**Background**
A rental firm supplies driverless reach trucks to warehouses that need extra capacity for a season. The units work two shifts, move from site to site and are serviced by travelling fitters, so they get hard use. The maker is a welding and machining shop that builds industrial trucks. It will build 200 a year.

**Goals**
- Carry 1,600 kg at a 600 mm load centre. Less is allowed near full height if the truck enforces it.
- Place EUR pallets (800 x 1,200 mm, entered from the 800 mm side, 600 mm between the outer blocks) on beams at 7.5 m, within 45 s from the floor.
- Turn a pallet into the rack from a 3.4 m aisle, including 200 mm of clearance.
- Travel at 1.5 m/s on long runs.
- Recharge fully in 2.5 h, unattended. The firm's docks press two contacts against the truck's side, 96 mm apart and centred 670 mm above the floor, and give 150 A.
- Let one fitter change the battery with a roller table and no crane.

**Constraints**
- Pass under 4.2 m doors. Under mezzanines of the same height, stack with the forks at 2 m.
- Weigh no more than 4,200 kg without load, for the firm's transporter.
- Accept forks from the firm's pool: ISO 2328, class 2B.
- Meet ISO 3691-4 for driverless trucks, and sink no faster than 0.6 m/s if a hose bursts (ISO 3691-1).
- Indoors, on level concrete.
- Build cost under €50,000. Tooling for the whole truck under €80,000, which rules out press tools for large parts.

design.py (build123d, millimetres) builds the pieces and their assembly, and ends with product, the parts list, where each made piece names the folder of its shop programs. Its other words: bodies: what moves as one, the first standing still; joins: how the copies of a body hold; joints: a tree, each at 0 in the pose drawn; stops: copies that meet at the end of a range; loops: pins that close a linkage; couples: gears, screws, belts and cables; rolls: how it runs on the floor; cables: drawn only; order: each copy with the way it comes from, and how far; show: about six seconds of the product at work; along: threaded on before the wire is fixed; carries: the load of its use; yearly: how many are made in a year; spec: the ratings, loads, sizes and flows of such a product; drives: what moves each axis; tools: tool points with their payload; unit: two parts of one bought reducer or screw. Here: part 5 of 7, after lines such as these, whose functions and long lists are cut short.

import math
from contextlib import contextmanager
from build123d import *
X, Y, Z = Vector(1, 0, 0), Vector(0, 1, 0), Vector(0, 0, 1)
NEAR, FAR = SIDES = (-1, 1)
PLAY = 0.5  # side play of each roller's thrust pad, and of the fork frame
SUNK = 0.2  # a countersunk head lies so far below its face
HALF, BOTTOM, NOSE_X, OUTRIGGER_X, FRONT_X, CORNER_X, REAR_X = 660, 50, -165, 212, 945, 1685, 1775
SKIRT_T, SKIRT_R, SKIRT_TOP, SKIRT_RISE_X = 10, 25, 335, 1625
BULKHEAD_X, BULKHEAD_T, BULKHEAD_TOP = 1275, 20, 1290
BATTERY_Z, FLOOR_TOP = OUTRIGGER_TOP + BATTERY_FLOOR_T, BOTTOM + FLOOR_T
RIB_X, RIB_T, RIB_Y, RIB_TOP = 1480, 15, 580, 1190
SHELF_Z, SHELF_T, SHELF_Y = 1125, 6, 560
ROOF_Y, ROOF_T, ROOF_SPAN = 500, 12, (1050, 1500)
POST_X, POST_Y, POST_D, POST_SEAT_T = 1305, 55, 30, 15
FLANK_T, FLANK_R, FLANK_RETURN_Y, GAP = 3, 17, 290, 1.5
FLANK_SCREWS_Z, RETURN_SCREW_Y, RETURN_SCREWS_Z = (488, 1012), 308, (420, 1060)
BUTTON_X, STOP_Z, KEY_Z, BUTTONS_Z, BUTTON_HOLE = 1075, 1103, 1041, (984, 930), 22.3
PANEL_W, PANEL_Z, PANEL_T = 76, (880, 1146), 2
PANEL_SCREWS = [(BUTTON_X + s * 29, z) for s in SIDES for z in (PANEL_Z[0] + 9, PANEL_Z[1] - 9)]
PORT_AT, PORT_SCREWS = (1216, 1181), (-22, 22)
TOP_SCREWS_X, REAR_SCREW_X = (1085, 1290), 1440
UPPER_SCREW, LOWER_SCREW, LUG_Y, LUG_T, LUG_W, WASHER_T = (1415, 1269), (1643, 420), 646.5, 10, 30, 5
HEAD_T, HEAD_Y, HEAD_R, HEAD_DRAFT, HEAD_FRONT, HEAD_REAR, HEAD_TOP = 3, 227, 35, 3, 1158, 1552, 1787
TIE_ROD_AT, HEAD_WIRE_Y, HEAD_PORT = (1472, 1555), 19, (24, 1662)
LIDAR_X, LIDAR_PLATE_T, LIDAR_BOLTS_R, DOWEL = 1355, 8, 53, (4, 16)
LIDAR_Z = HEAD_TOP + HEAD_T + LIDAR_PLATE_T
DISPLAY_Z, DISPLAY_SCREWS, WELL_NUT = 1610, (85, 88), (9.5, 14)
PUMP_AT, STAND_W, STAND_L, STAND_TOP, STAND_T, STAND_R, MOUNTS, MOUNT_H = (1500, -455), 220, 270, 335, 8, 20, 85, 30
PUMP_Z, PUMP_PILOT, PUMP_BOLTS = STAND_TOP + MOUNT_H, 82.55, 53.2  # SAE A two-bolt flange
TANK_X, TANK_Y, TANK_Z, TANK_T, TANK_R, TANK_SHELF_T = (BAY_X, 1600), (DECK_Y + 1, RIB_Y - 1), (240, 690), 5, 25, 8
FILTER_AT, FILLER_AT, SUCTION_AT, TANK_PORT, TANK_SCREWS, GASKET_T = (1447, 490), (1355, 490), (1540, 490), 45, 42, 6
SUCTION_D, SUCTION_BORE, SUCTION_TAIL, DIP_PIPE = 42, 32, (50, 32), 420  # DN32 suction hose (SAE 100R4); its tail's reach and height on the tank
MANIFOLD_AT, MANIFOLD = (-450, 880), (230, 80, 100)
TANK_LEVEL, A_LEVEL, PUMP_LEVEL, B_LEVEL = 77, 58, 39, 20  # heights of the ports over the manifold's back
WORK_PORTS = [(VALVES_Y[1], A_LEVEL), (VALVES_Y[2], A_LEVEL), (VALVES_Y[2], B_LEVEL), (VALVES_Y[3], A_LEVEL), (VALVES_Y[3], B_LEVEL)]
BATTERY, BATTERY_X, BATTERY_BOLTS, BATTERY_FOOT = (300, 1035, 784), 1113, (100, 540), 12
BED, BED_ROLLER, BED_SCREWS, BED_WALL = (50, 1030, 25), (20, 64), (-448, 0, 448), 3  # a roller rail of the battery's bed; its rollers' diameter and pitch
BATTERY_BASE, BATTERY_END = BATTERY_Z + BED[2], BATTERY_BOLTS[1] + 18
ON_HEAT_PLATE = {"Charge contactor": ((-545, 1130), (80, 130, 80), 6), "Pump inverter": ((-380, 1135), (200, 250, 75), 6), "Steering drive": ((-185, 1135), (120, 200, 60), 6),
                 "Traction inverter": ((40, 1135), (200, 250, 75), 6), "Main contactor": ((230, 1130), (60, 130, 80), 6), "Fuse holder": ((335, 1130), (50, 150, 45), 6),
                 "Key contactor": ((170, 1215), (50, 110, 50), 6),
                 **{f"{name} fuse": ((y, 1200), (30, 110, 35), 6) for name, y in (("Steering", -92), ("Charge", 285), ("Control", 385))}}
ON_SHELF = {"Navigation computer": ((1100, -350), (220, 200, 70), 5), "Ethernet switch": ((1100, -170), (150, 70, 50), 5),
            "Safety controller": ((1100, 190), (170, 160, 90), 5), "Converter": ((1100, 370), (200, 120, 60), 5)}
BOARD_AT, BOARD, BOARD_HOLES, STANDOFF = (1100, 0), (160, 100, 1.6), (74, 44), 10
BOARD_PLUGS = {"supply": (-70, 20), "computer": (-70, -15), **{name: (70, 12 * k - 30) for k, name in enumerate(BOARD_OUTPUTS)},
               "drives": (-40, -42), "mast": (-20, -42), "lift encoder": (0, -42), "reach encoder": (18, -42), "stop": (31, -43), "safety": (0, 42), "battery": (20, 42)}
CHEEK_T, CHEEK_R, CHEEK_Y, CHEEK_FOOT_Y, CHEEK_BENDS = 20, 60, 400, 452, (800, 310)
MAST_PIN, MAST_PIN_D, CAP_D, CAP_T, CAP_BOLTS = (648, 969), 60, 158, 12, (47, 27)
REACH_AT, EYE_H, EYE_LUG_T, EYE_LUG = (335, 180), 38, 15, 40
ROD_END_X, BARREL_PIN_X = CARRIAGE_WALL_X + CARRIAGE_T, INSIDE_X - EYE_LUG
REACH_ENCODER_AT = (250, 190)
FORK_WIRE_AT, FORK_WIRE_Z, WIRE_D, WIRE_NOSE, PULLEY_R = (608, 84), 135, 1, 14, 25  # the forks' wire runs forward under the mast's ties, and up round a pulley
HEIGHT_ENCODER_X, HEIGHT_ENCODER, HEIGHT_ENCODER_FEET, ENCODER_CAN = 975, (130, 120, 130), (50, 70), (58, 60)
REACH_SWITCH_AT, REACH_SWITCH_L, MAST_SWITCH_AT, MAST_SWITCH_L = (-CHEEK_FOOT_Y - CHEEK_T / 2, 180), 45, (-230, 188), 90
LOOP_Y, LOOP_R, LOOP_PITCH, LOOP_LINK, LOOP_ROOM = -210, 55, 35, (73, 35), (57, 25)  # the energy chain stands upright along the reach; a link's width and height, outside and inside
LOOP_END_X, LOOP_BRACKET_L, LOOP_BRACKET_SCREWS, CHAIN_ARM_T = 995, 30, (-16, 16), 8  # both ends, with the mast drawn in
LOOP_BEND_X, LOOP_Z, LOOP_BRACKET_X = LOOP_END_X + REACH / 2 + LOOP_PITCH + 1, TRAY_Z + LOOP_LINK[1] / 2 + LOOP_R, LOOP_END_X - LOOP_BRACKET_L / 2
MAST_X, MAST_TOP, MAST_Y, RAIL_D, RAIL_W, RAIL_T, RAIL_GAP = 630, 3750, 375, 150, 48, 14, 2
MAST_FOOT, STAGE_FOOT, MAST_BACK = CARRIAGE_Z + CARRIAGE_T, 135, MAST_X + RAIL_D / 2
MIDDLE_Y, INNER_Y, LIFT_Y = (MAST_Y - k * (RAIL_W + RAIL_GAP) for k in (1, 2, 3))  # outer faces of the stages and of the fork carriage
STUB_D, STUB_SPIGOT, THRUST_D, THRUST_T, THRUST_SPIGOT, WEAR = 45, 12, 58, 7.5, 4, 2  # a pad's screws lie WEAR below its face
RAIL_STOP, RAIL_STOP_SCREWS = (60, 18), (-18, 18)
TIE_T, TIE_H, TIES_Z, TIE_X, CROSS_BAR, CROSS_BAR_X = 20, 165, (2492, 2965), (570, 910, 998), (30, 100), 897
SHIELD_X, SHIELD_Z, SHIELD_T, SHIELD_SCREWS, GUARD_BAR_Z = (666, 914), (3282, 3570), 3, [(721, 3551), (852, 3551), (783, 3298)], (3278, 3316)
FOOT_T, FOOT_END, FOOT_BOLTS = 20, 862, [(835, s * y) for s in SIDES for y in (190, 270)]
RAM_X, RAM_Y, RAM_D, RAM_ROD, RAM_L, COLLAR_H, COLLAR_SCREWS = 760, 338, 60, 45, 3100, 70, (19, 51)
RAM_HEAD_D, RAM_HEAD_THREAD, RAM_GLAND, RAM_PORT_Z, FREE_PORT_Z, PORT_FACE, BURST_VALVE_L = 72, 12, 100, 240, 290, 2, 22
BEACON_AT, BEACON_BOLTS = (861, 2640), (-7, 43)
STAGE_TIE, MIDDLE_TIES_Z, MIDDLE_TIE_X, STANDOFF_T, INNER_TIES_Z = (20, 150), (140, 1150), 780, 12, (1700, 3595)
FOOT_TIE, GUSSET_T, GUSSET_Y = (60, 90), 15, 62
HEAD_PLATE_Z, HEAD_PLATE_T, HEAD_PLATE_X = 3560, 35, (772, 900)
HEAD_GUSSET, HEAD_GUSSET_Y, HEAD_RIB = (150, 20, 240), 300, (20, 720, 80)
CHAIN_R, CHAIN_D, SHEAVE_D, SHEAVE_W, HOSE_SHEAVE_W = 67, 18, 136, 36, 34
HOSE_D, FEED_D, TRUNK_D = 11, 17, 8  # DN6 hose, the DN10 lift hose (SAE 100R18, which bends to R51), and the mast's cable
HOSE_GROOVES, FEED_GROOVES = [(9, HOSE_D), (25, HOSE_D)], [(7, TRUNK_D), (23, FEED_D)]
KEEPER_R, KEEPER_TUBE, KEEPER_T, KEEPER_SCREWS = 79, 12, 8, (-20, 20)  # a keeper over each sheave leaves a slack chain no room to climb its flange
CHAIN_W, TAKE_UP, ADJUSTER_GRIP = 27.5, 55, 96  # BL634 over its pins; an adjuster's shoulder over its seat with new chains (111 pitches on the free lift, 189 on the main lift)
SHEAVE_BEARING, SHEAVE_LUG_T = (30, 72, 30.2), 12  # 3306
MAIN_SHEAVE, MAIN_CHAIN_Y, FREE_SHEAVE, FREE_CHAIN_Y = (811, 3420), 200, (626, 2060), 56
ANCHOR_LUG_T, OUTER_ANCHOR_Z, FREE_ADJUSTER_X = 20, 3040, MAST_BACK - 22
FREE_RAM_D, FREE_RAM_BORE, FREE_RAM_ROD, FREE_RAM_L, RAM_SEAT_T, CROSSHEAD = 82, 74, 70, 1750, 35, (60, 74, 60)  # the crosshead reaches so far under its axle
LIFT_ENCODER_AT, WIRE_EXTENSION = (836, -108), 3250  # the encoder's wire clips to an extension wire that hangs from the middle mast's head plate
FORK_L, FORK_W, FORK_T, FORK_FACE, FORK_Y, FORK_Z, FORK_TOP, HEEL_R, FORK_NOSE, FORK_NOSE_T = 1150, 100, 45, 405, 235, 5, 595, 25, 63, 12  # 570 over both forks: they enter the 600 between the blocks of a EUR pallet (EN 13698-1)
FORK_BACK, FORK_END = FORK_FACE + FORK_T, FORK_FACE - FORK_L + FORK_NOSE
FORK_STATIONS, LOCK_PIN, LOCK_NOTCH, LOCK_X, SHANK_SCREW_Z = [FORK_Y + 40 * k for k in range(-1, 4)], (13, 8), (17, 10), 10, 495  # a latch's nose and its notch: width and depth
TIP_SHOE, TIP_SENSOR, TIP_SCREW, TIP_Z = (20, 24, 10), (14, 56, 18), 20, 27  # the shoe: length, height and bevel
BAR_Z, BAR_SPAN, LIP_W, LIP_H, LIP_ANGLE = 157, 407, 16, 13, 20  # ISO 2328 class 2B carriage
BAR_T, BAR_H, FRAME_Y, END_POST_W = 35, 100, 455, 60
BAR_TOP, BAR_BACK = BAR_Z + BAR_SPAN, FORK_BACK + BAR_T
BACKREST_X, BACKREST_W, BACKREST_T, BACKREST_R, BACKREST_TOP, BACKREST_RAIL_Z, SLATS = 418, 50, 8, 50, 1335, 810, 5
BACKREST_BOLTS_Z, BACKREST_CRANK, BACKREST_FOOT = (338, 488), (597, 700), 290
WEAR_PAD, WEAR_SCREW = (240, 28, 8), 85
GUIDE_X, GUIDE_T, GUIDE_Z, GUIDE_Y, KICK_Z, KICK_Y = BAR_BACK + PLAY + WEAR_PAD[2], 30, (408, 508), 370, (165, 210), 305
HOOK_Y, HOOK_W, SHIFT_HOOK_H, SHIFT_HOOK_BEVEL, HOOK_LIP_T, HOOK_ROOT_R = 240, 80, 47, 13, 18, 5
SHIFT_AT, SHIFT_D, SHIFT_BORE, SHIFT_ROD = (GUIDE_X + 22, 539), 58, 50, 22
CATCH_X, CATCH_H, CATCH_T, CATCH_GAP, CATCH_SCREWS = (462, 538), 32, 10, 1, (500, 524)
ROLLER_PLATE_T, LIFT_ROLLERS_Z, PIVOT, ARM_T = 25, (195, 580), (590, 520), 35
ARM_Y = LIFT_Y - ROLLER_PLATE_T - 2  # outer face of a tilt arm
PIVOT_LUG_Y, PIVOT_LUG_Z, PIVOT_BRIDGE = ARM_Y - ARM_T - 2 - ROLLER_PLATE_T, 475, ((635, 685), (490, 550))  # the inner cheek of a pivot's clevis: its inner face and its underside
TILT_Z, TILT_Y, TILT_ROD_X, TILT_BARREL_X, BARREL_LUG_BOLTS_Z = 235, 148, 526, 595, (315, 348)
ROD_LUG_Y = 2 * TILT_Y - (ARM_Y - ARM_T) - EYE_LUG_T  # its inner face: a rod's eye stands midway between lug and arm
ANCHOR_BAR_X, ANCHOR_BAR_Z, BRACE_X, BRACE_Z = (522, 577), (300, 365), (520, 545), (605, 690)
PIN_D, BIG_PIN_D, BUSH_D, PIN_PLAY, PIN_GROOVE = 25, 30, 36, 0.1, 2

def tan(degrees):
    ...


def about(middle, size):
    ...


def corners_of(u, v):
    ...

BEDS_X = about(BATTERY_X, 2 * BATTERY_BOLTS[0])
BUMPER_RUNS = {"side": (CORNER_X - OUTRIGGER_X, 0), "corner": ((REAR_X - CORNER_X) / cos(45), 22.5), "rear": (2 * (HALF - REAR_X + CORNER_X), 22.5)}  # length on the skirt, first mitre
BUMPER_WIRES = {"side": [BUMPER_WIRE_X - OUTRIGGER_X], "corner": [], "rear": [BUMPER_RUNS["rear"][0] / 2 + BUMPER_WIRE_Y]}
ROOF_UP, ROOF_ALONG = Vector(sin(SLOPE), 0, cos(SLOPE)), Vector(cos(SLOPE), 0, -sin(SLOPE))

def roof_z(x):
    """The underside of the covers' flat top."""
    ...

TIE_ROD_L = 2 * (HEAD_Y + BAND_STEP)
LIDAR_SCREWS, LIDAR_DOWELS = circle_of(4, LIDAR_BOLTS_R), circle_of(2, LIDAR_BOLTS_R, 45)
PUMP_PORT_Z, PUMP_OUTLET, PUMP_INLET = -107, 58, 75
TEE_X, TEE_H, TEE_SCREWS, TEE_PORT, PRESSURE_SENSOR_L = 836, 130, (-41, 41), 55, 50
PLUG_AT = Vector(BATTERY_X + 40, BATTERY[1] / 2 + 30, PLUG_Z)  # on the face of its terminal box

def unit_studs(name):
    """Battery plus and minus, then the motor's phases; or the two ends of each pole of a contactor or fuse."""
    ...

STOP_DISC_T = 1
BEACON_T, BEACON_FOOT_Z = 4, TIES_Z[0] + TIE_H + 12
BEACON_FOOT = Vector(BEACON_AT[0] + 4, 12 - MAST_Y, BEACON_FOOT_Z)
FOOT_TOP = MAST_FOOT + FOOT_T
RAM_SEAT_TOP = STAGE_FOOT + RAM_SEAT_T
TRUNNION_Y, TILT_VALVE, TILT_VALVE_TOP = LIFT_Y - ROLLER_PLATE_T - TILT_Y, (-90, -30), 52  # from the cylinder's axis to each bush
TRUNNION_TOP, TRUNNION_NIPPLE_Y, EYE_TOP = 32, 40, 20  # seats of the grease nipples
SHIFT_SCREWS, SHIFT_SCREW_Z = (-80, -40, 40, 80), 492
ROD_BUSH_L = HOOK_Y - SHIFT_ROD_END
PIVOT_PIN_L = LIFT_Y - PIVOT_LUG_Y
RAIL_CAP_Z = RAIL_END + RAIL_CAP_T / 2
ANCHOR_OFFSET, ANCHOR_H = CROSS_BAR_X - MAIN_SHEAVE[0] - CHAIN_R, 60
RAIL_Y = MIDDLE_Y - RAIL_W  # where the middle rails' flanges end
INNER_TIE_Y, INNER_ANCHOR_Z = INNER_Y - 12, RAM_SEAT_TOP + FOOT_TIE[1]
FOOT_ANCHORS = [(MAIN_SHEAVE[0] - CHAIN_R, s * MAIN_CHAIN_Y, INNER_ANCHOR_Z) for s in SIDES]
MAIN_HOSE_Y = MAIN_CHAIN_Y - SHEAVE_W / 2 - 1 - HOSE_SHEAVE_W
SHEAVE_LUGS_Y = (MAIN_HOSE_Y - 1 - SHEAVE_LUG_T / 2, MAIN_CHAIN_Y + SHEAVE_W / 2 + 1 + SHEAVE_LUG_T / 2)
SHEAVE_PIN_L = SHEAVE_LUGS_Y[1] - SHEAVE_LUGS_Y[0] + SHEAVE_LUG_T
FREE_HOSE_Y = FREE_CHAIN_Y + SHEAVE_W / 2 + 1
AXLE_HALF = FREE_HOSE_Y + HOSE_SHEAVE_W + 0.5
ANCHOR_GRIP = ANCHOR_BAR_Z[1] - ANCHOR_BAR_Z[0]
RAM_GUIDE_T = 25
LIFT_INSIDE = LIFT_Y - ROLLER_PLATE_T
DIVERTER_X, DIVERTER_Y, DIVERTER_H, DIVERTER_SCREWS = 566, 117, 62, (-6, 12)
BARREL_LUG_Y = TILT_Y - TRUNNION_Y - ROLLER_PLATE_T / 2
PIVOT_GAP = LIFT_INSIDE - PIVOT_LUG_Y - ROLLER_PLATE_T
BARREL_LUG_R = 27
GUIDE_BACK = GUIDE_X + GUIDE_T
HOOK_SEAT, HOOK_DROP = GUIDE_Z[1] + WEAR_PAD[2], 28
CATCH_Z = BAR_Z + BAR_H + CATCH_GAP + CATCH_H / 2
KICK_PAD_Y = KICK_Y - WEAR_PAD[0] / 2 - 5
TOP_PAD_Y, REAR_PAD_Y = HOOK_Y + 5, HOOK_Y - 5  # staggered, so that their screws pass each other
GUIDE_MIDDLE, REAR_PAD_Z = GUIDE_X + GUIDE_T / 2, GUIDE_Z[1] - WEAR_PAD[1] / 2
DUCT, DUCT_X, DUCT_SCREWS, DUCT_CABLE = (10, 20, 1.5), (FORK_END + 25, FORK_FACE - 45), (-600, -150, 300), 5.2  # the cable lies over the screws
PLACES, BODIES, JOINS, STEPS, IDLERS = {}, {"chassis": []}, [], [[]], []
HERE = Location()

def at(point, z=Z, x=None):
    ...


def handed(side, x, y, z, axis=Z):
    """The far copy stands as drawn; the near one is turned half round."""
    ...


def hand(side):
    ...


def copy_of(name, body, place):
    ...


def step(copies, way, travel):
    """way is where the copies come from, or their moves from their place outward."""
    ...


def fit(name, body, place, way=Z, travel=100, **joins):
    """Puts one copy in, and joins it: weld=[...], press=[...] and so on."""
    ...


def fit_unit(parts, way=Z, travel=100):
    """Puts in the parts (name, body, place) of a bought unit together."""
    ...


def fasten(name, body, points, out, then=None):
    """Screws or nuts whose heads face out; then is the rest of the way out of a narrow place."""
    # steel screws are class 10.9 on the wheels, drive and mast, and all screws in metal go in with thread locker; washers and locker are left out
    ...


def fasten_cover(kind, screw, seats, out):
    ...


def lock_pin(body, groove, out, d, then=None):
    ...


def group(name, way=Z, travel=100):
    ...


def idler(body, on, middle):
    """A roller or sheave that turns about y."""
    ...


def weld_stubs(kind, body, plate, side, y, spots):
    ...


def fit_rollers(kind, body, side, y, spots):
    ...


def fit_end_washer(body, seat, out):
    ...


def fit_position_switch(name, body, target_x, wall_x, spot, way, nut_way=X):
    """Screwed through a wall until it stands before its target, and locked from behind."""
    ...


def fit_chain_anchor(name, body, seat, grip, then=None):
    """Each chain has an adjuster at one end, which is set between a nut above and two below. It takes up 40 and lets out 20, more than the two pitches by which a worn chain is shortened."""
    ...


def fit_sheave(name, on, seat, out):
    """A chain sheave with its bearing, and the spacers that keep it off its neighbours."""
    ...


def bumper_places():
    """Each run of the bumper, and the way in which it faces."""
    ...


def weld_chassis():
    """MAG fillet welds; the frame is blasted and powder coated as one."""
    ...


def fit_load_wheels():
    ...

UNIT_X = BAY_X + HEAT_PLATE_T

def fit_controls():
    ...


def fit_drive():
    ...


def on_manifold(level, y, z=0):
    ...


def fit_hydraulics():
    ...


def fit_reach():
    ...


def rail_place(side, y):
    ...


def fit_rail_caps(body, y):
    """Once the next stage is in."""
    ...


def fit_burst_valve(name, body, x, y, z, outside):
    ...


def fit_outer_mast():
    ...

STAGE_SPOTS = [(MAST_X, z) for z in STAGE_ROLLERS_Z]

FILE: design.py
def fit_middle_mast():
    m = "middle mast"
    head = fit("Head plate", m, HERE)
    rails = [fit("Stage rail", m, rail_place(s, MIDDLE_Y), -X, 50, weld=[head]) for s in SIDES]
    for s, rail in zip(SIDES, rails):
        fit("Head gusset", m, Pos(MAST_BACK, s * HEAD_GUSSET_Y, HEAD_PLATE_Z), X, 30, weld=[head, rail])
    fit("Head rib", m, Pos(MAIN_SHEAVE[0], 0, HEAD_PLATE_Z + HEAD_PLATE_T), weld=[head])
    for z in MIDDLE_TIES_Z:
        standoffs = [fit("Tie standoff", m, Pos(0, s * (RAIL_Y + STANDOFF_T / 2), z), X, 30, weld=[rail]) for s, rail in zip(SIDES, rails)]
        fit("Middle tie", m, Pos(MIDDLE_TIE_X, 0, z), X, 40, weld=standoffs)
    for s in SIDES:
        for y in SHEAVE_LUGS_Y:
            fit("Sheave lug", m, Pos(MAIN_SHEAVE[0], s * y, MAIN_SHEAVE[1]), -Z, 30, weld=[head])
    for s, rail in zip(SIDES, rails):
        weld_stubs("Mast", m, rail, s, MIDDLE_Y, STAGE_SPOTS)
    for s in SIDES:
        fit_rollers("Mast", m, s, MIDDLE_Y, STAGE_SPOTS)


def fit_tilt_frame():
    t = "tilt frame"
    kick = fit("Kick bar", t, HERE)
    arms = [fit("Tilt arm", t, Pos(0, s * (ARM_Y - ARM_T / 2), 0), weld=[kick]) for s in SIDES]
    fit("Guide bar", t, HERE, Z, 160, weld=arms)
    for s in SIDES:
        fit("Rod lug", t, Pos(0, s * (ROD_LUG_Y + EYE_LUG_T / 2), 0), Z, 30, weld=[kick])
    for s in SIDES:
        for seat, out in (((GUIDE_MIDDLE, s * TOP_PAD_Y, GUIDE_Z[1]), Z), ((GUIDE_BACK, s * REAR_PAD_Y, REAR_PAD_Z), X), ((GUIDE_X, s * KICK_PAD_Y, sum(KICK_Z) / 2), -X)):
            fit("Wear pad", t, at(seat, out, Y), Z if out == X else out, 40)
            fasten("Countersunk screw M5x16", t, [Vector(seat) + out * (WEAR_PAD[2] - WEAR) + Y * (k * WEAR_SCREW) for k in SIDES], out)
    place = at((SHIFT_AT[0], 0, SHIFT_AT[1]), Y, X)
    fit_unit([("Shift barrel", t, place), ("Shift rod", "fork frame", place)], Z, 80)
    fasten("Hex bolt M10x30", t, [(GUIDE_BACK + 8, y, SHIFT_SCREW_Z) for y in SHIFT_SCREWS], X)


CYLINDER_PIN_L = 70


def fit_fork_frame():
    f = "fork frame"
    lower = fit("Fork bar", f, Pos(FORK_BACK, 0, BAR_Z) * Rot(180, 0, 0))
    posts = [fit("End post", f, Pos(0, s * (FRAME_Y - END_POST_W / 2), 0), weld=[lower]) for s in SIDES]
    upper = fit("Fork bar", f, Pos(FORK_BACK, 0, BAR_TOP), weld=posts)
    for y, z, bar in ((-HOOK_Y, HOOK_SEAT, upper), (HOOK_Y, HOOK_SEAT, upper), (0, KICK_Z[1] + 1, lower)):
        fit("Shift hook", f, Pos(0, y, z), X, 30, weld=[bar])
    for s in SIDES:
        fit("Rod bush", f, at((SHIFT_AT[0], HOOK_Y + s * ROD_BUSH_L, SHIFT_AT[1]), Y * -s), Y * s, 50)


def fit_forks():
    f = "fork frame"
    for s in SIDES:
        y = s * FORK_Y
        with group(f"{hand(s).lower()} fork", Y * s, 300):
            fork = fit("Fork", f, Pos(0, y, 0))
            fit("Fork hook", f, Pos(FORK_BACK, y, BAR_TOP), X, 30, weld=[fork])
            fit("Fork hook", f, Pos(FORK_BACK, y, BAR_Z - PLAY) * Rot(180, 0, 0), X, 30, weld=[fork])
            for name in ("Fork nose", "Tip shoe"):
                fit(name, f, Pos(0, y, 0), -X, 30, weld=[fork])
            for k in SIDES:
                fasten("Button screw M6x10", f, [(FORK_FACE + FORK_T / 2, y + k * FORK_W / 2, SHANK_SCREW_Z)], Y * k)
            duct = fit("Fork duct", f, Pos(0, s * DUCT_Y, FORK_Z + FORK_T / 2), Y * -s, 30)
            for x, way in zip(DUCT_X, (-X, X)):
                fit("Duct grommet", f, at((x, s * DUCT_Y, FORK_Z + FORK_T / 2), way, Z), way, 14, press=[duct])
            fasten("Button screw M4x16", f, [(x, s * (DUCT_Y - DUCT[0] / 2), FORK_Z + FORK_T / 2) for x in DUCT_SCREWS], Y * -s)
            fit("Tip sensor", f, Pos(0, y, 0), -X, 70)
            fasten("Cap screw M4x25", f, [(FORK_END - TIP_SENSOR[0], y + k * TIP_SCREW, TIP_Z) for k in SIDES], -X)
        fit("Fork lock", f, Pos(FORK_BACK + LOCK_X, y, FORK_TOP), Z, 50)
    with group("backrest", -X, 200):
        bow = fit("Backrest bow", f, HERE)
        rail = fit("Backrest rail", f, HERE, -X, 60, weld=[bow])
        for k in range(SLATS):
            fit("Backrest slat", f, Pos(0, FRAME_Y * (2 * (k + 1) / (SLATS + 1) - 1), 0), -X, 60, weld=[bow, rail])
    for s in SIDES:
        fasten("Hex bolt M12x30", f, [(FORK_BACK + BAR_T / 2, s * (FRAME_Y + BACKREST_T), z) for z in BACKREST_BOLTS_Z], Y * s)


DUCT_Y = FORK_Y - FORK_W / 2 - DUCT[0] / 2


def fit_fork_carriage():
    k, t, spots = "fork carriage", "tilt frame", [(MAST_X, z) for z in LIFT_ROLLERS_Z]
    bar = fit("Anchor bar", k, HERE)
    plates = [fit("Roller plate", k, Pos(0, s * (LIFT_Y - ROLLER_PLATE_T / 2), 0), Y * s, 30, weld=[bar]) for s in SIDES]
    brace = fit("Carriage brace", k, HERE, -X, 40, weld=plates)
    cheeks = []
    for s, plate in zip(SIDES, plates):
        weld_stubs("Mast", k, plate, s, LIFT_Y, spots)
        spacer = fit("Pivot bridge", k, Pos(0, s * (LIFT_INSIDE - PIVOT_GAP / 2), 0), X, 70, weld=[plate])
        cheeks.append(fit("Pivot lug", k, Pos(0, s * (PIVOT_LUG_Y + ROLLER_PLATE_T / 2), 0), X, 160, weld=[spacer, brace]))
    for s, plate, cheek in zip(SIDES, plates, cheeks):
        out, side = Y * s, hand(s).lower()
        for (x, z), y, way, seat in ((PIVOT, LIFT_INSIDE, out, plate), (PIVOT, PIVOT_LUG_Y, -out, cheek), ((TILT_BARREL_X, TILT_Z), LIFT_INSIDE, -out, plate)):
            fit("Pivot bush", k, at((x, s * y, z), out), way, 30, press=[seat])
        place = at((TILT_BARREL_X, s * TILT_Y, TILT_Z), -X, Z)
        fit_unit([("Tilt barrel", f"{side} tilt barrel", place), ("Tilt rod", f"{side} tilt rod", place)], [-out * 26, X * 220])
        with group(f"{side} barrel lug", [-out * 30, X * 200]):
            lug = fit("Barrel lug", k, Pos(0, s * BARREL_LUG_Y, 0))
            fit("Pivot bush", k, at((TILT_BARREL_X, s * (BARREL_LUG_Y - ROLLER_PLATE_T / 2), TILT_Z), out), out, 30, press=[lug])
        fasten("Hex bolt M12x80", k, [(ANCHOR_BAR_X[0], s * BARREL_LUG_Y, z) for z in BARREL_LUG_BOLTS_Z], -X)
        step([copy_of("Grease nipple", f"{side} tilt barrel", Pos(TILT_BARREL_X, s * TILT_Y + n * TRUNNION_NIPPLE_Y, TILT_Z + TRUNNION_TOP)) for n in SIDES], Z, 10)
        fit("Grease nipple", f"{side} tilt rod", Pos(TILT_ROD_X, s * TILT_Y, TILT_Z + EYE_TOP), Z, 10)
    x = FREE_SHEAVE[0] - CHAIN_R
    for s in SIDES:
        fit_chain_anchor("Chain anchor", k, (x, s * FREE_CHAIN_Y, ANCHOR_BAR_Z[1]), ANCHOR_GRIP)
        fit("Diverter valve" if s == FAR else "Junction box", k, handed(s, DIVERTER_X, DIVERTER_Y, ANCHOR_BAR_Z[1]), Z, 40)
        fasten("Cap screw M6x75", k, [(DIVERTER_X, s * (DIVERTER_Y + v), ANCHOR_BAR_Z[1] + DIVERTER_H) for v in DIVERTER_SCREWS], Z)
    with group(t, -X, 200):
        fit_tilt_frame()
    for s in SIDES:
        out, pin_y, eye_y = Y * s, s * PIVOT_LUG_Y, s * ROD_LUG_Y
        fit("Pivot pin", t, at((PIVOT[0], pin_y, PIVOT[1]), out, X), out, PIVOT_PIN_L + 10)
        fit("Grease nipple", t, at((PIVOT[0], pin_y, PIVOT[1]), -out), -out, 10)
        lock_pin(t, (PIVOT[0], pin_y + s * PIVOT_PIN_L / 2, PIVOT[1]), Z, BIG_PIN_D)
        fit("Cylinder pin", t, at((TILT_ROD_X, eye_y, TILT_Z), out), -out, 75)
        lock_pin(t, (TILT_ROD_X, eye_y + s * EYE_LUG_T / 2, TILT_Z), -X, PIN_D)
        fit_rollers("Mast", k, s, LIFT_Y, spots)
    with group("fork frame", [Z * 30, -X * 150]):
        fit_fork_frame()
    fasten("Cap screw M12x120", "fork frame", [(SHIFT_AT[0], HOOK_Y + ROD_BUSH_L, SHIFT_AT[1])], Y)
    for s in SIDES:
        fit("Anti-lift catch", t, Pos(0, s * (ARM_Y + CATCH_T / 2), 0), Y * s, 40)
        fasten("Cap screw M10x30", t, [(u, s * (ARM_Y + CATCH_T), CATCH_Z) for u in CATCH_SCREWS], Y * s)
    fit_forks()


def fit_inner_mast():
    i, h = "inner mast", "ram head"
    rails = [fit("Inner rail", i, rail_place(NEAR, INNER_Y))]
    foot = fit("Foot tie", i, HERE, X, 30, weld=rails)
    ties = [fit("Inner tie", i, Pos(MAST_BACK, 0, z), X, 30, weld=rails) for z in INNER_TIES_Z]
    rails.append(fit("Inner rail", i, rail_place(FAR, INNER_Y), -X, 50, weld=[foot, *ties]))
    seat = fit("Ram seat", i, HERE, -Z, 30, weld=[foot])
    for s in SIDES:
        fit("Seat gusset", i, Pos(0, s * (GUSSET_Y - GUSSET_T / 2), 0), weld=[seat, foot])
    fit("Ram guide", i, HERE, -Z, 30, weld=[ties[0]])
    for s, rail in zip(SIDES, rails):
        weld_stubs("Mast", i, rail, s, INNER_Y, STAGE_SPOTS)
    for s, seat in zip(SIDES, FOOT_ANCHORS):
        fit_rollers("Mast", i, s, INNER_Y, STAGE_SPOTS)
        fit_chain_anchor("Foot anchor", i, seat, FOOT_TIE[1])
        fit_chain_anchor("Chain adjuster", i, (FREE_ADJUSTER_X, s * FREE_CHAIN_Y, INNER_TIES_Z[0]), RAM_GUIDE_T, -Z * 60)
    with group("fork carriage", Z, MAST_TOP):
        fit_fork_carriage()
    for s in SIDES:
        place = rail_place(s, INNER_Y)
        fit("Rail stop", i, place, Z, 40)
        fasten("Cap screw M8x30", i, [(place * Pos(u, RAIL_T + RAIL_STOP[1], RAIL_CAP_Z)).position for u in RAIL_STOP_SCREWS], Y * -s)
    x, z = FREE_SHEAVE
    with group("free-lift ram", Z, MAST_TOP):
        fit_unit([("Free ram barrel", i, Pos(x, 0, RAM_SEAT_TOP)), ("Free ram rod", h, Pos(x, 0, RAM_SEAT_TOP))])
        fit("Crosshead", h, Pos(x, 0, z), Z, 40)
        fit("Sheave axle", h, at((x, 0, z), Y), Y, 160)
        lock_pin(h, (x, 0, z), X, BIG_PIN_D)
        for s in SIDES:
            out, side = Y * s, hand(s).lower()
            with group(f"{side} free-lift sheave", out, 90):
                fit_sheave(f"{side} free-lift sheave", h, Vector(x, s * (FREE_CHAIN_Y - SHEAVE_W / 2), z), out)
            seat = Vector(x, s * FREE_HOSE_Y, z)
            fit("Hose sheave", idler(f"{side} free-lift hose sheave", h, seat + out * (HOSE_SHEAVE_W / 2)), at(seat, out), out, 40)
            fit_end_washer(h, (x, s * AXLE_HALF, z), out)
        fit("Chain keeper", h, Pos(x, 0, z + KEEPER_R), Z, 20)
        fasten("Cap screw M8x25", h, [(x, y, z + KEEPER_R + KEEPER_T) for y in KEEPER_SCREWS], Z)
    fit_end_washer(i, (x, 0, STAGE_FOOT), -Z)
    fit_burst_valve("Burst valve", i, x, 0, FREE_PORT_Z, FREE_RAM_D)


def fit_mast():
    r, m, (x, z) = "reach carriage", "middle mast", MAIN_SHEAVE
    with group("mast", Z, 1100):
        fit_outer_mast()
        with group(m, Z, MAST_TOP):
            fit_middle_mast()
        fasten("Hex bolt M16x60", m, [(RAM_X, s * RAM_Y, HEAD_PLATE_Z + HEAD_PLATE_T) for s in SIDES], Z)
        with group("inner mast", Z, MAST_TOP):
            fit_inner_mast()
        fit_rail_caps(r, MAST_Y)
        fit_rail_caps(m, MIDDLE_Y)
        for s in SIDES:
            out, side = Y * s, hand(s).lower()
            with group(f"{side} main sheave", X, 300):
                fit_sheave(f"{side} main sheave", m, Vector(x, s * (MAIN_CHAIN_Y - SHEAVE_W / 2), z), out)
            seat = Vector(x, s * MAIN_HOSE_Y, z)
            fit("Feed sheave" if s == NEAR else "Hose sheave", idler(f"{side} main hose sheave", m, seat + out * (HOSE_SHEAVE_W / 2)), at(seat, out), X, 300)
            fit("Sheave pin", m, at((x, s * (SHEAVE_LUGS_Y[0] - SHEAVE_LUG_T / 2), z), out), -out, 100)
            lock_pin(m, (x, s * SHEAVE_LUGS_Y[0], z), -Z, BIG_PIN_D, X * 300 - Z * 60)
            keeper = Vector(x, s * (SHEAVE_LUGS_Y[0] - SHEAVE_LUG_T / 2), z + KEEPER_R + KEEPER_TUBE / 2)
            fit("Keeper tube", m, at(keeper + out * SHEAVE_LUG_T, out), X, 300)
            fasten("Cap screw M8x110", m, [keeper], -out)
            fasten("Nut M8", m, [keeper + out * SHEAVE_PIN_L], out)
            fit("Sheave shield", r, Pos(0, s * (MAST_Y + TIE_T + SHIELD_T / 2), 0), out, 20)
            fasten("Button screw M6x16", r, [(u, s * (MAST_Y + TIE_T + SHIELD_T), v) for u, v in SHIELD_SCREWS], out)
        with group("beacon", [Z * 25, -Y * 90]):
            fit("Beacon bracket", r, HERE)
            fit_unit([("Beacon", r, Pos(BEACON_FOOT)), ("Beacon lens", r, Pos(BEACON_FOOT))], Z, 30)
            fasten("Nut M8", r, [BEACON_FOOT - Z * BEACON_T], -Z)
        fasten("Hex bolt M8x20", r, [(BEACON_AT[0] + u, -MAST_Y - TIE_T - BEACON_T, BEACON_AT[1]) for u in BEACON_BOLTS], -Y)
    for s in SIDES:
        face = s * (CHEEK_Y + CHEEK_T)
        fit("Mast pin", r, at((MAST_PIN[0], face, MAST_PIN[1]), Y * s, X), Y * s, 60)
        fasten("Hex bolt M12x30", r, [(MAST_PIN[0] + u, face + s * CAP_T, MAST_PIN[1] + v) for u, v in corners_of(*CAP_BOLTS)], Y * s)
    # the mast hangs on its pins, and its foot is shimmed to the carriage's floor before it is bolted; no shim is drawn
    fasten("Hex bolt M16x40", r, [(u, v, FOOT_TOP) for u, v in FOOT_BOLTS], Z, Z * 1500)
    fit_position_switch("Mast switch", r, MIDDLE_TIE_X + STAGE_TIE[0], ROD_END_X, MAST_SWITCH_AT, [X * 259, Y * 130, -Z * 150], [X * 35, -Y * 60, Z * 1400])


def fit_switch(name, face, z, side, panel_t):
    out, c = Y * side, "chassis"
    if name == "Stop button":
        fit("Stop disc", c, at((BUTTON_X, face, z), out), out, 10)
    fit(name, c, at((BUTTON_X, face + side * STOP_DISC_T * (name == "Stop button"), z), out, X), out, 60)
    step([copy_of("Panel nut", c, at((BUTTON_X, face - side * panel_t, z), -out))], -out, 60)

def fit_skin(carriers):
    c = "chassis"
    for x in BEDS_X:
        fit("Roller rail", c, Pos(x, 0, BATTERY_Z), [Z * 20, Y * 1300])
        fasten("Cap screw M8x16", c, [(x, y, BATTERY_Z + BED_WALL) for y in BED_SCREWS], Z, Y * 1300)
    fit("Battery seat", c, Pos(BATTERY_X, -BATTERY_BOLTS[1], BATTERY_Z), [Z * 50, -Y * 200])
    battery = fit("Battery", c, Pos(BATTERY_X, 0, BATTERY_BASE), Y, 1300)
    fit("Battery seat", c, Pos(BATTERY_X, BATTERY_BOLTS[1], BATTERY_Z), [Y * 60, Z * 30, Y * 100])
    fasten("Hex bolt M12x50", c, [(BATTERY_X + u, v, BATTERY_BASE + BATTERY_FOOT) for u, v in corners_of(*BATTERY_BOLTS)], Z)
    fit("Battery plug", c, Pos(PLUG_AT), Y, 150, press=[battery])
    with group("near flank", -Y, 400):
        fit("Near flank", c, HERE)
        with group("button panel", -Y, 60):
            fit("Button panel", c, Pos(0, -HALF, 0))
            for name, z in (("Stop button", STOP_Z), ("Key switch", KEY_Z), *[("Push button", z) for z in BUTTONS_Z]):
                fit_switch(name, -HALF - PANEL_T, z, NEAR, PANEL_T)
        fasten("Button screw M4x10", c, [(x, -HALF - PANEL_T, z) for x, z in PANEL_SCREWS], -Y)
        fit("Service socket", c, at((PORT_AT[0], -HALF, PORT_AT[1]), -Y, X), -Y, 40)
        fasten("Button screw M4x10", c, [(PORT_AT[0] + u, -HALF - 3, PORT_AT[1]) for u in PORT_SCREWS], -Y)
        fasten("Nut M4", c, [(x, FLANK_T - HALF, z) for x, z in PANEL_SCREWS + [(PORT_AT[0] + u, PORT_AT[1]) for u in PORT_SCREWS]], Y)
    with group("far flank", Y, 400):
        fit("Far flank", c, HERE)
        fit_switch("Stop button", HALF, STOP_Z, FAR, FLANK_T)
    for s in SIDES:
        fasten("Button screw M6x16", c, [(RIB_X, s * HALF, z) for z in FLANK_SCREWS_Z], Y * s)
        fasten("Button screw M6x10", c, [(FRONT_X, s * RETURN_SCREW_Y, z) for z in RETURN_SCREWS_Z], -X)
        step([copy_of("Rubber washer", c, at((x, s * LUG_Y, z), Y * s)) for x, z in (UPPER_SCREW, LOWER_SCREW)], Y * s, 10)
    fit("Top cover", c, HERE, Z, 600)
    fit("Rear cover", c, HERE, X, 500)
    fasten_cover("Roof", "Button screw M6x16", [(x, s * ROOF_Y, roof_z(x)) for x in (*TOP_SCREWS_X, REAR_SCREW_X) for s in SIDES], ROOF_UP)
    for s in SIDES:
        fasten_cover("Side", "Button screw M6x20", [(x, s * LUG_Y, z) for x, z in (UPPER_SCREW, LOWER_SCREW)], Y * s)
    with group("head", Z, 420):
        fit("Head tie rod", c, at((TIE_ROD_AT[0], 0, TIE_ROD_AT[1]), Y))
        shells = []
        for s in SIDES:
            shells.append(fit(f"{hand(s)} head shell", c, HERE, Y * s, 250))
            fasten_cover("Head", "Button screw M6x16", [(TIE_ROD_AT[0], s * TIE_ROD_L / 2, TIE_ROD_AT[1])], Y * s)
        back = HEAD_REAR + HEAD_T + 0.1
        screws = [Vector(back, y, DISPLAY_Z + z) for y, z in corners_of(*DISPLAY_SCREWS)]
        for p in screws:
            fit("Well nut", c, at(p - X * WASHER_T, X), X, 25, snap=[shells[p.Y > 0]])
        fit("Display", c, at((back, 0, DISPLAY_Z), X, Y), X, 30)
        fasten("Button screw M5x25", c, [p + X * 5 for p in screws], X)
    with group("lidar plate", Z, 20):
        plate = fit("Lidar plate", c, Pos(LIDAR_X, 0, LIDAR_Z))
        for u, v in LIDAR_DOWELS:
            fit("Dowel 4x16", c, Pos(LIDAR_X + u, v, LIDAR_Z - LIDAR_PLATE_T), Z, 20, press=[plate])
    fasten("Countersunk screw M8x25", c, [(POST_X, s * POST_Y, LIDAR_Z - SUNK) for s in SIDES], Z)
    fit("Lidar", c, Pos(LIDAR_X, 0, LIDAR_Z), Z, 20)
    fasten("Cap screw M5x12", c, [(LIDAR_X + u, v, LIDAR_Z + 8) for u, v in LIDAR_SCREWS], Z)
    for k, ((run, place, out), carrier) in enumerate(zip(bumper_places(), carriers)):
        for x in BUMPER_WIRES[run]:
            fit("Cable sleeve", c, place * at((x, -SKIRT_T, 0), Y), out, 45, press=[carrier])
        with group(f"{run} bumper {k + 1}", out, 60):
            bumper = fit(f"{run.title()} bumper", c, place)
            fit(f"{run.title()} ribbon switch", c, place, Plane(place).x_dir, BUMPER_RUNS[run][0] + 40, glue=[bumper])
        JOINS.append([bumper, carrier, "glue"])


BUMPER_CARRIERS = weld_chassis()
fit_load_wheels()
fit_controls()
fit_drive()
fit_reach()
fit_hydraulics()
fit_mast()
fit_skin(BUMPER_CARRIERS)


# ======================================================================== chains, hoses and cables
#
# 51.2 V: battery > battery plug > isolator > 400 A fuse > main contactor > traction inverter and pump inverter (350 A each), on 70 mm2 cable; through a 50 A fuse, the steering drive.
#   The side contacts charge the battery at 150 A through the two-pole charge contactor and a 200 A fuse, on 50 mm2 cable; both plates are dead while it is open.
#   The isolator's handle stands out of the far flank: it leaves the whole truck dead without a tool, and takes a padlock.
#   A 15 A control fuse feeds the key switch, and through the key contactor the converter and the drives' key input, by which they charge their capacitors
#     before the main contactor closes. The key switches that contactor's coil, so with the key off nothing draws on the battery.
#   Traction inverter: traction motor and its encoder. Steering drive: servo gearmotor, its feedback and the absolute steering encoder. Pump inverter: pump motor.
#   Both poles are isolated from the frame. The inverters cool through the heat plate into the bulkhead, and the fan changes the motor bay's air.
# 24 V, 20 A from the converter: navigation computer, Ethernet switch, safety controller, fan and valve board.
#   Safety controller, in: both stop buttons, key, start and reset buttons, three scanners, five bumper ribbons, hood sensors, the reach and mast switches,
#     and the second outputs of the motor, steering and height encoders.
#     Out: both contactor coils, the brake, safe torque off of the three drives, and the relay contacts that feed all valve coils. It talks CANopen and Ethernet:
#     the computer asks it for the charge contactor and the brake, and slows the truck on its scanners' warnings.
#     A stop takes the drives' torque off, opens the main contactor, lets the brake's springs close, and cuts the valve coils: the seat valves shut and hold the load.
#     It monitors speed and ramp, always as for the rated load. A switch that is off or has lost its cable counts as mast up or reached out:
#       1.67 m/s only body first, with both switches on and the forks under 500 mm;
#       0.3 m/s and 0.3 m/s2 with the forks higher, or with one switch off; 0.1 m/s and 0.2 m/s2 with both off;
#       no travel if the mast switch and the height encoder disagree, or if a broken wire has run the encoder back past zero.
#     The rear scanners cover the truck's width from 25 behind the bumper on. The front one sees between the outriggers, not before the wheels, and is muted by the height encoder
#       while the fork frame hides it; so forks first the truck only docks, at 0.3 m/s at most, sounding its horn, in marked zones (ISO 3691-4). No scanner sees along the flanks,
#       so the safety controller allows only 0.15 m/s at the tail while it swings, from which the bumper stops it.
#   Valve board (10 A fuse, nine channels of 1 A): the relief valve's coil and two coils each of the lift, reach and carriage valves, all through its stop plug; beacon and horn.
#     It also passes CANopen and 24 V to the drives, the safety controller, the battery, the three draw-wire encoders, the lift's pressure sensor,
#     and the junction box on the fork carriage (diverter valve, stroke sensors, fork tips).
#   Navigation computer: display and CANopen. Ethernet switch: lidar, computer, safety controller and service socket.
#     The computer weighs the load by the lift's pressure, and refuses more than the height allows. If the forks' own height parts from the rams', a chain is slack, and it stops lowering.
# Oil, 170 bar at work and 200 at the relief valve: tank > strainer > DN32 hose (0.5 m/s) > pump > pump gallery > valve > cylinder, and back by the tank gallery and the return filter.
#   Lift valve > distributor > a burst valve in the port of each ram. With the rated load the free-lift ram moves at 104 bar, its hose loses 15 more with VG46 at 20 C,
#     and the main rams need 147, so the forks rise first; weight lowers them.
#     If the lift hose bursts, each main ram lets out 14 litres a minute and the free-lift ram 28: 0.54 m/s at the forks with all three, within the 0.6 of ISO 3691-1.
#     Without power, the hand valve on the manifold, behind the rear cover, lets the lift line into the tank gallery: the rated load sinks at under 0.1 m/s.
#   Reach valve > balance valve > reach cylinder. Carriage valve > diverter valve > the balance valves on both tilt cylinders, or the side shift.
# Clips and ties hold each run every 300 mm and beside each plug; they are left out

CABLES = []
PLUS, MINUS, PHASE, SIGNAL, HOSE, CHAIN = "red plastic", "black plastic", "orange plastic", "#2a2c30 plastic", "black rubber", "blackened steel"
MAIN_D, PHASE_D, BRANCH_D, SIGNAL_D, PILOT_D = 14, 12, 8, 5, 7
RISER_X, OVER_Z, FRONT_LANE_X, SIDE_LANE_X, REAR_LANE_X = 1245, 1320, 985, 1400, 1668
MAST_RISER_X, SCANNER_D, WINDOW_LANE_X, WINDOW_Z, UNDER_TRAY_Z, PAST_STUDS = 915, 6, 1340, 175, 100, 58
ENCODER_END_Y, ENCODER_AXIS_Z = FORK_WIRE_AT[1] - HEIGHT_ENCODER[1] / 2 - ENCODER_CAN[1], MAST_FOOT + HEIGHT_ENCODER[2] / 2
# each line's y in the bulkhead's window, and its place across and up in the energy chain, where dividers keep them apart
LOOP_LINES = {"beacon": (-320, -23, -6), "mast switch": (-326, -23, 6), "height encoder": (-332, -17, -6), "lift encoder": (-338, -17, 6), "mast": (-346, -9, -6), "scanner": (-354, -9, 6),
              "carriage 1": (-378, 2, -6), "carriage 2": (-378, 2, 6), "lift": (-402, 17, 0)}


def cable(d, finish, *way):
    """Runs through corners (x, y, z), or (x, y, z, radius), bent at 3.1 diameters. A body's name carries the corners after it."""
    body, corners = "chassis", []
    for item in way:
        if isinstance(item, str):
            body = item
        else:
            x, y, z, *radius = item
            corners.append((body, Vector(x, y, z), radius[0] if radius else 3.1 * d))
    ways = [(b[1] - a[1]).normalized() for a, b in zip(corners, corners[1:])]
    through = [[*corners[0][:2], ways[0]]]
    for (body, corner, radius), before, after in zip(corners[1:], ways, ways[1:]):
        back = radius * tan(before.get_angle(after) / 2)
        through += [[body, corner - before * back, before], [body, corner + after * back, after]]
    through.append([*corners[-1][:2], ways[-1]])
    CABLES.append({"d": d, "finish": finish, "through": [p for p, last in zip(through, [None, *through]) if not last or (p[1] - last[1]).length > 0.5]})


def over_sheave(body, sheave, y):
    """Up behind a sheave and down in front of it."""
    x, z = sheave
    return [body, (x + CHAIN_R, y, z + CHAIN_R, CHAIN_R), (x - CHAIN_R, y, z + CHAIN_R, CHAIN_R)]


def riser(name, z):
    """Where a line rises behind the mast, once it has left the energy chain."""
    _, across, up = LOOP_LINES[name]
    return Vector(MAST_RISER_X - up, LOOP_Y + across, z)


def reach_loop(name, x):
    """Down to the bulkhead's window, forward under the battery, back through the energy chain's lower run, and round its bend to the carriage."""
    y, across, up = LOOP_LINES[name]
    turn, r = LOOP_R + 1 + across - LOOP_LINES["lift"][1], LOOP_R - up
    front, lane, (low, high) = LOOP_END_X - LOOP_BRACKET_L - 5 - turn, LOOP_Y + across, about(LOOP_Z, 2 * r)
    return [(x, y, WINDOW_Z + up), (1230, y, WINDOW_Z + up), (1050, y, low), (front, y, low), (front, lane, low, turn),
            "chain bend", (LOOP_BEND_X + r, lane, low, r), (LOOP_BEND_X + r, lane, high, r), "reach carriage", riser(name, high)]


def up_the_mast(y):
    x = MAIN_SHEAVE[0] + CHAIN_R
    return [(x, y, 760), *over_sheave("middle mast", MAIN_SHEAVE, y), "inner mast"]


def to_fork_carriage(y, turn_z, lane):
    """Turns at the inner mast's foot, and runs over the free-lift sheaves."""
    x = FREE_SHEAVE[0]
    return [(MAIN_SHEAVE[0] - CHAIN_R, y, turn_z), (x + CHAIN_R, lane, turn_z), *over_sheave("ram head", FREE_SHEAVE, lane), "fork carriage", (x - CHAIN_R, lane, ANCHOR_BAR_Z[1] + DIVERTER_H)]


MAIN_GROOVES, FREE_GROOVES = ([y + z for z, _ in HOSE_GROOVES] for y in (MAIN_HOSE_Y, FREE_HOSE_Y))
TRUNK_Y, FEED_Y = (-MAIN_HOSE_Y - z for z, _ in FEED_GROOVES)
BOX_FRONT, BOX_REAR = about(DIVERTER_X, 32)


def lay_chains():
    for s in SIDES:
        (x, _), y = MAIN_SHEAVE, s * MAIN_CHAIN_Y
        cable(CHAIN_D, CHAIN, "reach carriage", (x + CHAIN_R, y, OUTER_ANCHOR_Z + TAKE_UP + ANCHOR_H - 9), *over_sheave("middle mast", MAIN_SHEAVE, y), "inner mast", (x - CHAIN_R, y, INNER_ANCHOR_Z + ANCHOR_H - 9))
        (x, _), y = FREE_SHEAVE, s * FREE_CHAIN_Y
        cable(CHAIN_D, CHAIN, "inner mast", (FREE_ADJUSTER_X, y, INNER_TIES_Z[0] + TAKE_UP + ANCHOR_H - 9), "ram head", (x + CHAIN_R, y, FREE_SHEAVE[1] - 5), *over_sheave("ram head", FREE_SHEAVE, y),
              "fork carriage", (x - CHAIN_R, y, ANCHOR_BAR_Z[1] + ANCHOR_H - 9))
    cable(WIRE_D, "steel", (BULKHEAD_X - 86, *REACH_ENCODER_AT), "reach carriage", (ROD_END_X, *REACH_ENCODER_AT))
    clip = (*LIFT_ENCODER_AT, HEAD_PLATE_Z - WIRE_EXTENSION)
    cable(WIRE_D, "steel", "reach carriage", (*LIFT_ENCODER_AT, FOOT_TOP + 86), "middle mast", clip)
    cable(WIRE_D, "steel", "middle mast", clip, (*LIFT_ENCODER_AT, HEAD_PLATE_Z))
    cable(WIRE_D, "steel", "reach carriage", (HEIGHT_ENCODER_X - HEIGHT_ENCODER[0] / 2 - WIRE_NOSE, FORK_WIRE_AT[1], FORK_WIRE_Z), (*FORK_WIRE_AT, FORK_WIRE_Z, PULLEY_R), "fork carriage", (*FORK_WIRE_AT, TILT_Z - BARREL_LUG_R))
    band = (LOOP_LINK[0] - LOOP_ROOM[0]) / 2
    for v, up in corners_of((LOOP_LINK[0] - band) / 2, (LOOP_LINK[1] - band) / 2):
        for body, z in zip(("chassis", "reach carriage"), about(LOOP_Z + up, 2 * LOOP_R)):
            cable(band, "black plastic", body, (LOOP_END_X, LOOP_Y + v, z), "chain bend", (LOOP_BEND_X - LOOP_PITCH, LOOP_Y + v, z))


def lay_hoses():
    (px, py), port_z, (length, height, _) = PUMP_AT, PUMP_Z + PUMP_PORT_Z, MANIFOLD
    tail, lane = Vector(*SUCTION_AT, TANK_Z[1] + WASHER_T + SUCTION_TAIL[1]) + X * SUCTION_TAIL[0], 1732
    cable(SUCTION_D, HOSE, *out_to(lane, tail), (lane, py, 560), (lane, py, port_z), (px + PUMP_INLET, py, port_z))
    inlet, outlet = (on_manifold(level, length / 2 + 34) for level in (PUMP_LEVEL, TANK_LEVEL))
    cable(16, HOSE, (px - PUMP_OUTLET, py, port_z), (inlet.X, py, port_z), (inlet.X, py, 560), (inlet.X, inlet.Y + 56, 680), inlet + Y * 56, inlet)
    cable(16, HOSE, outlet, (outlet.X, FILTER_AT[1] - 200, outlet.Z), (*FILTER_AT, outlet.Z), (*FILTER_AT, TANK_Z[1] + WASHER_T + 80))
    lift, reach_out, reach_in, *carriage = (on_manifold(level, y, -height / 2 - 34) for y, level in WORK_PORTS)
    for port, x, y, z, lane in ((reach_out, 1158, 150, 218, 1252), (reach_in, 1180, 110, 232, 1238)):
        cable(HOSE_D, HOSE, port, (port.X, port.Y, z), (lane, port.Y, z), (lane, port.Y, UNDER_TRAY_Z), (lane, y, UNDER_TRAY_Z), (lane, y, z), (x, 150, z), (x, REACH_AT[0] - 22, z))
    tee_top, lane = FOOT_TOP + TEE_H, LOOP_LINES["lift"][0]
    cable(FEED_D, HOSE, lift, lift - Z * 40, (lift.X + 20, lane, 620), (lift.X, lane, 480), *reach_loop("lift", lift.X), riser("lift", 360), (TEE_X, -14, 360), (TEE_X, -14, tee_top))
    valve = BURST_VALVE_L - PORT_FACE
    for s in SIDES:
        cable(HOSE_D, HOSE, "reach carriage", (TEE_X + 14, s * 30, RAM_PORT_Z), (TEE_X + 14, s * RAM_Y, RAM_PORT_Z), (RAM_X + RAM_D / 2 + valve, s * RAM_Y, RAM_PORT_Z))
    front, y = MAIN_SHEAVE[0] - CHAIN_R, FEED_Y
    cable(FEED_D, HOSE, "reach carriage", (TEE_X, 14, tee_top), (TEE_X, 14, 400), (MAIN_SHEAVE[0] + CHAIN_R, y, 560), *up_the_mast(y), (front, y, FREE_PORT_Z), (front, 0, FREE_PORT_Z), (FREE_SHEAVE[0] + FREE_RAM_D / 2 + valve, 0, FREE_PORT_Z))
    for port, name, y, turn_z, lane in zip(carriage, ("carriage 1", "carriage 2"), MAIN_GROOVES, (420, 320), FREE_GROOVES[::-1]):
        up = riser(name, 410)
        cable(HOSE_D, HOSE, port, *reach_loop(name, port.X), up, (up.X, y, 560), *up_the_mast(y), *to_fork_carriage(y, turn_z, lane))
    k, top = "fork carriage", TILT_Z + TILT_VALVE_TOP
    for n, (x, z) in enumerate(((640, 374), (668, 386))):
        cable(PILOT_D, HOSE, k, (BOX_REAR, TILT_Y, z), (x, TILT_Y, z), "far tilt barrel", (x, TILT_Y, top))
        y = TILT_Y - 12 + 12 * n
        cable(PILOT_D, HOSE, k, (BOX_FRONT, y, z), (515, y, z), (515, -y, z), (515, -y, top - 9), "near tilt barrel", (TILT_BARREL_X - TILT_VALVE[1], -y, top - 9))
        x, y, z, end = 526 - 10 * n, 100 + 20 * n, GUIDE_Z[0] - 12, 20 - 40 * n
        cable(PILOT_D, HOSE, k, (BOX_FRONT, y, z), (x, y, z), (x, end, z), (572, end, z), "tilt frame", (572, end, SHIFT_AT[1]), (SHIFT_AT[0] + SHIFT_D / 2, end, SHIFT_AT[1]))


def stud(name, k):
    (y, z), size, _ = ON_HEAT_PLATE[name]
    u, v = unit_studs(name)[k]
    return Vector(UNIT_X + size[2], y + u, z + v)


def socket(name, k):
    """A signal plug on a drive, or a contactor's coil terminal."""
    (y, z), (width, length, height), _ = ON_HEAT_PLATE[name]
    return Vector(UNIT_X + height - 10, y - 45 + 14 * k, z + length / 2 - 29) if width > 100 else Vector(UNIT_X + height - 10, y - 20, z)


def terminal(name, side, v, height=25):
    """On the front (-1) or rear (1) of a unit on the shelf."""
    (x, y), size, _ = ON_SHELF[name]
    return Vector(x + side * (size[0] / 2 - 19), y + v, SHELF_Z + height)


def plug(name):
    return Vector(BOARD_AT[0] + BOARD_PLUGS[name][0], BOARD_AT[1] + BOARD_PLUGS[name][1], SHELF_Z + STANDOFF + BOARD[2] + 10)


def out_to(x, point):
    """Straight out from a terminal to a lane; reversed, it leads in."""
    return [point, (x, point.Y, point.Z)]


def bridge(a, b, x):
    return out_to(x, a) + out_to(x, b)[::-1]


def over_bulkhead(start, x):
    return [*out_to(RISER_X, start), (RISER_X, start.Y, OVER_Z), (x, start.Y, OVER_Z)]


def from_board(name, y, x):
    start = plug(name)
    return [start, (start.X, start.Y, OVER_Z + 12), (start.X, y, OVER_Z + 12), (x, y, OVER_Z + 12)]


def down_to_window(y):
    """Drops between the pump inverter and the steering drive."""
    return [(1412, y + PAST_STUDS, 800), (WINDOW_LANE_X, y, 560)]
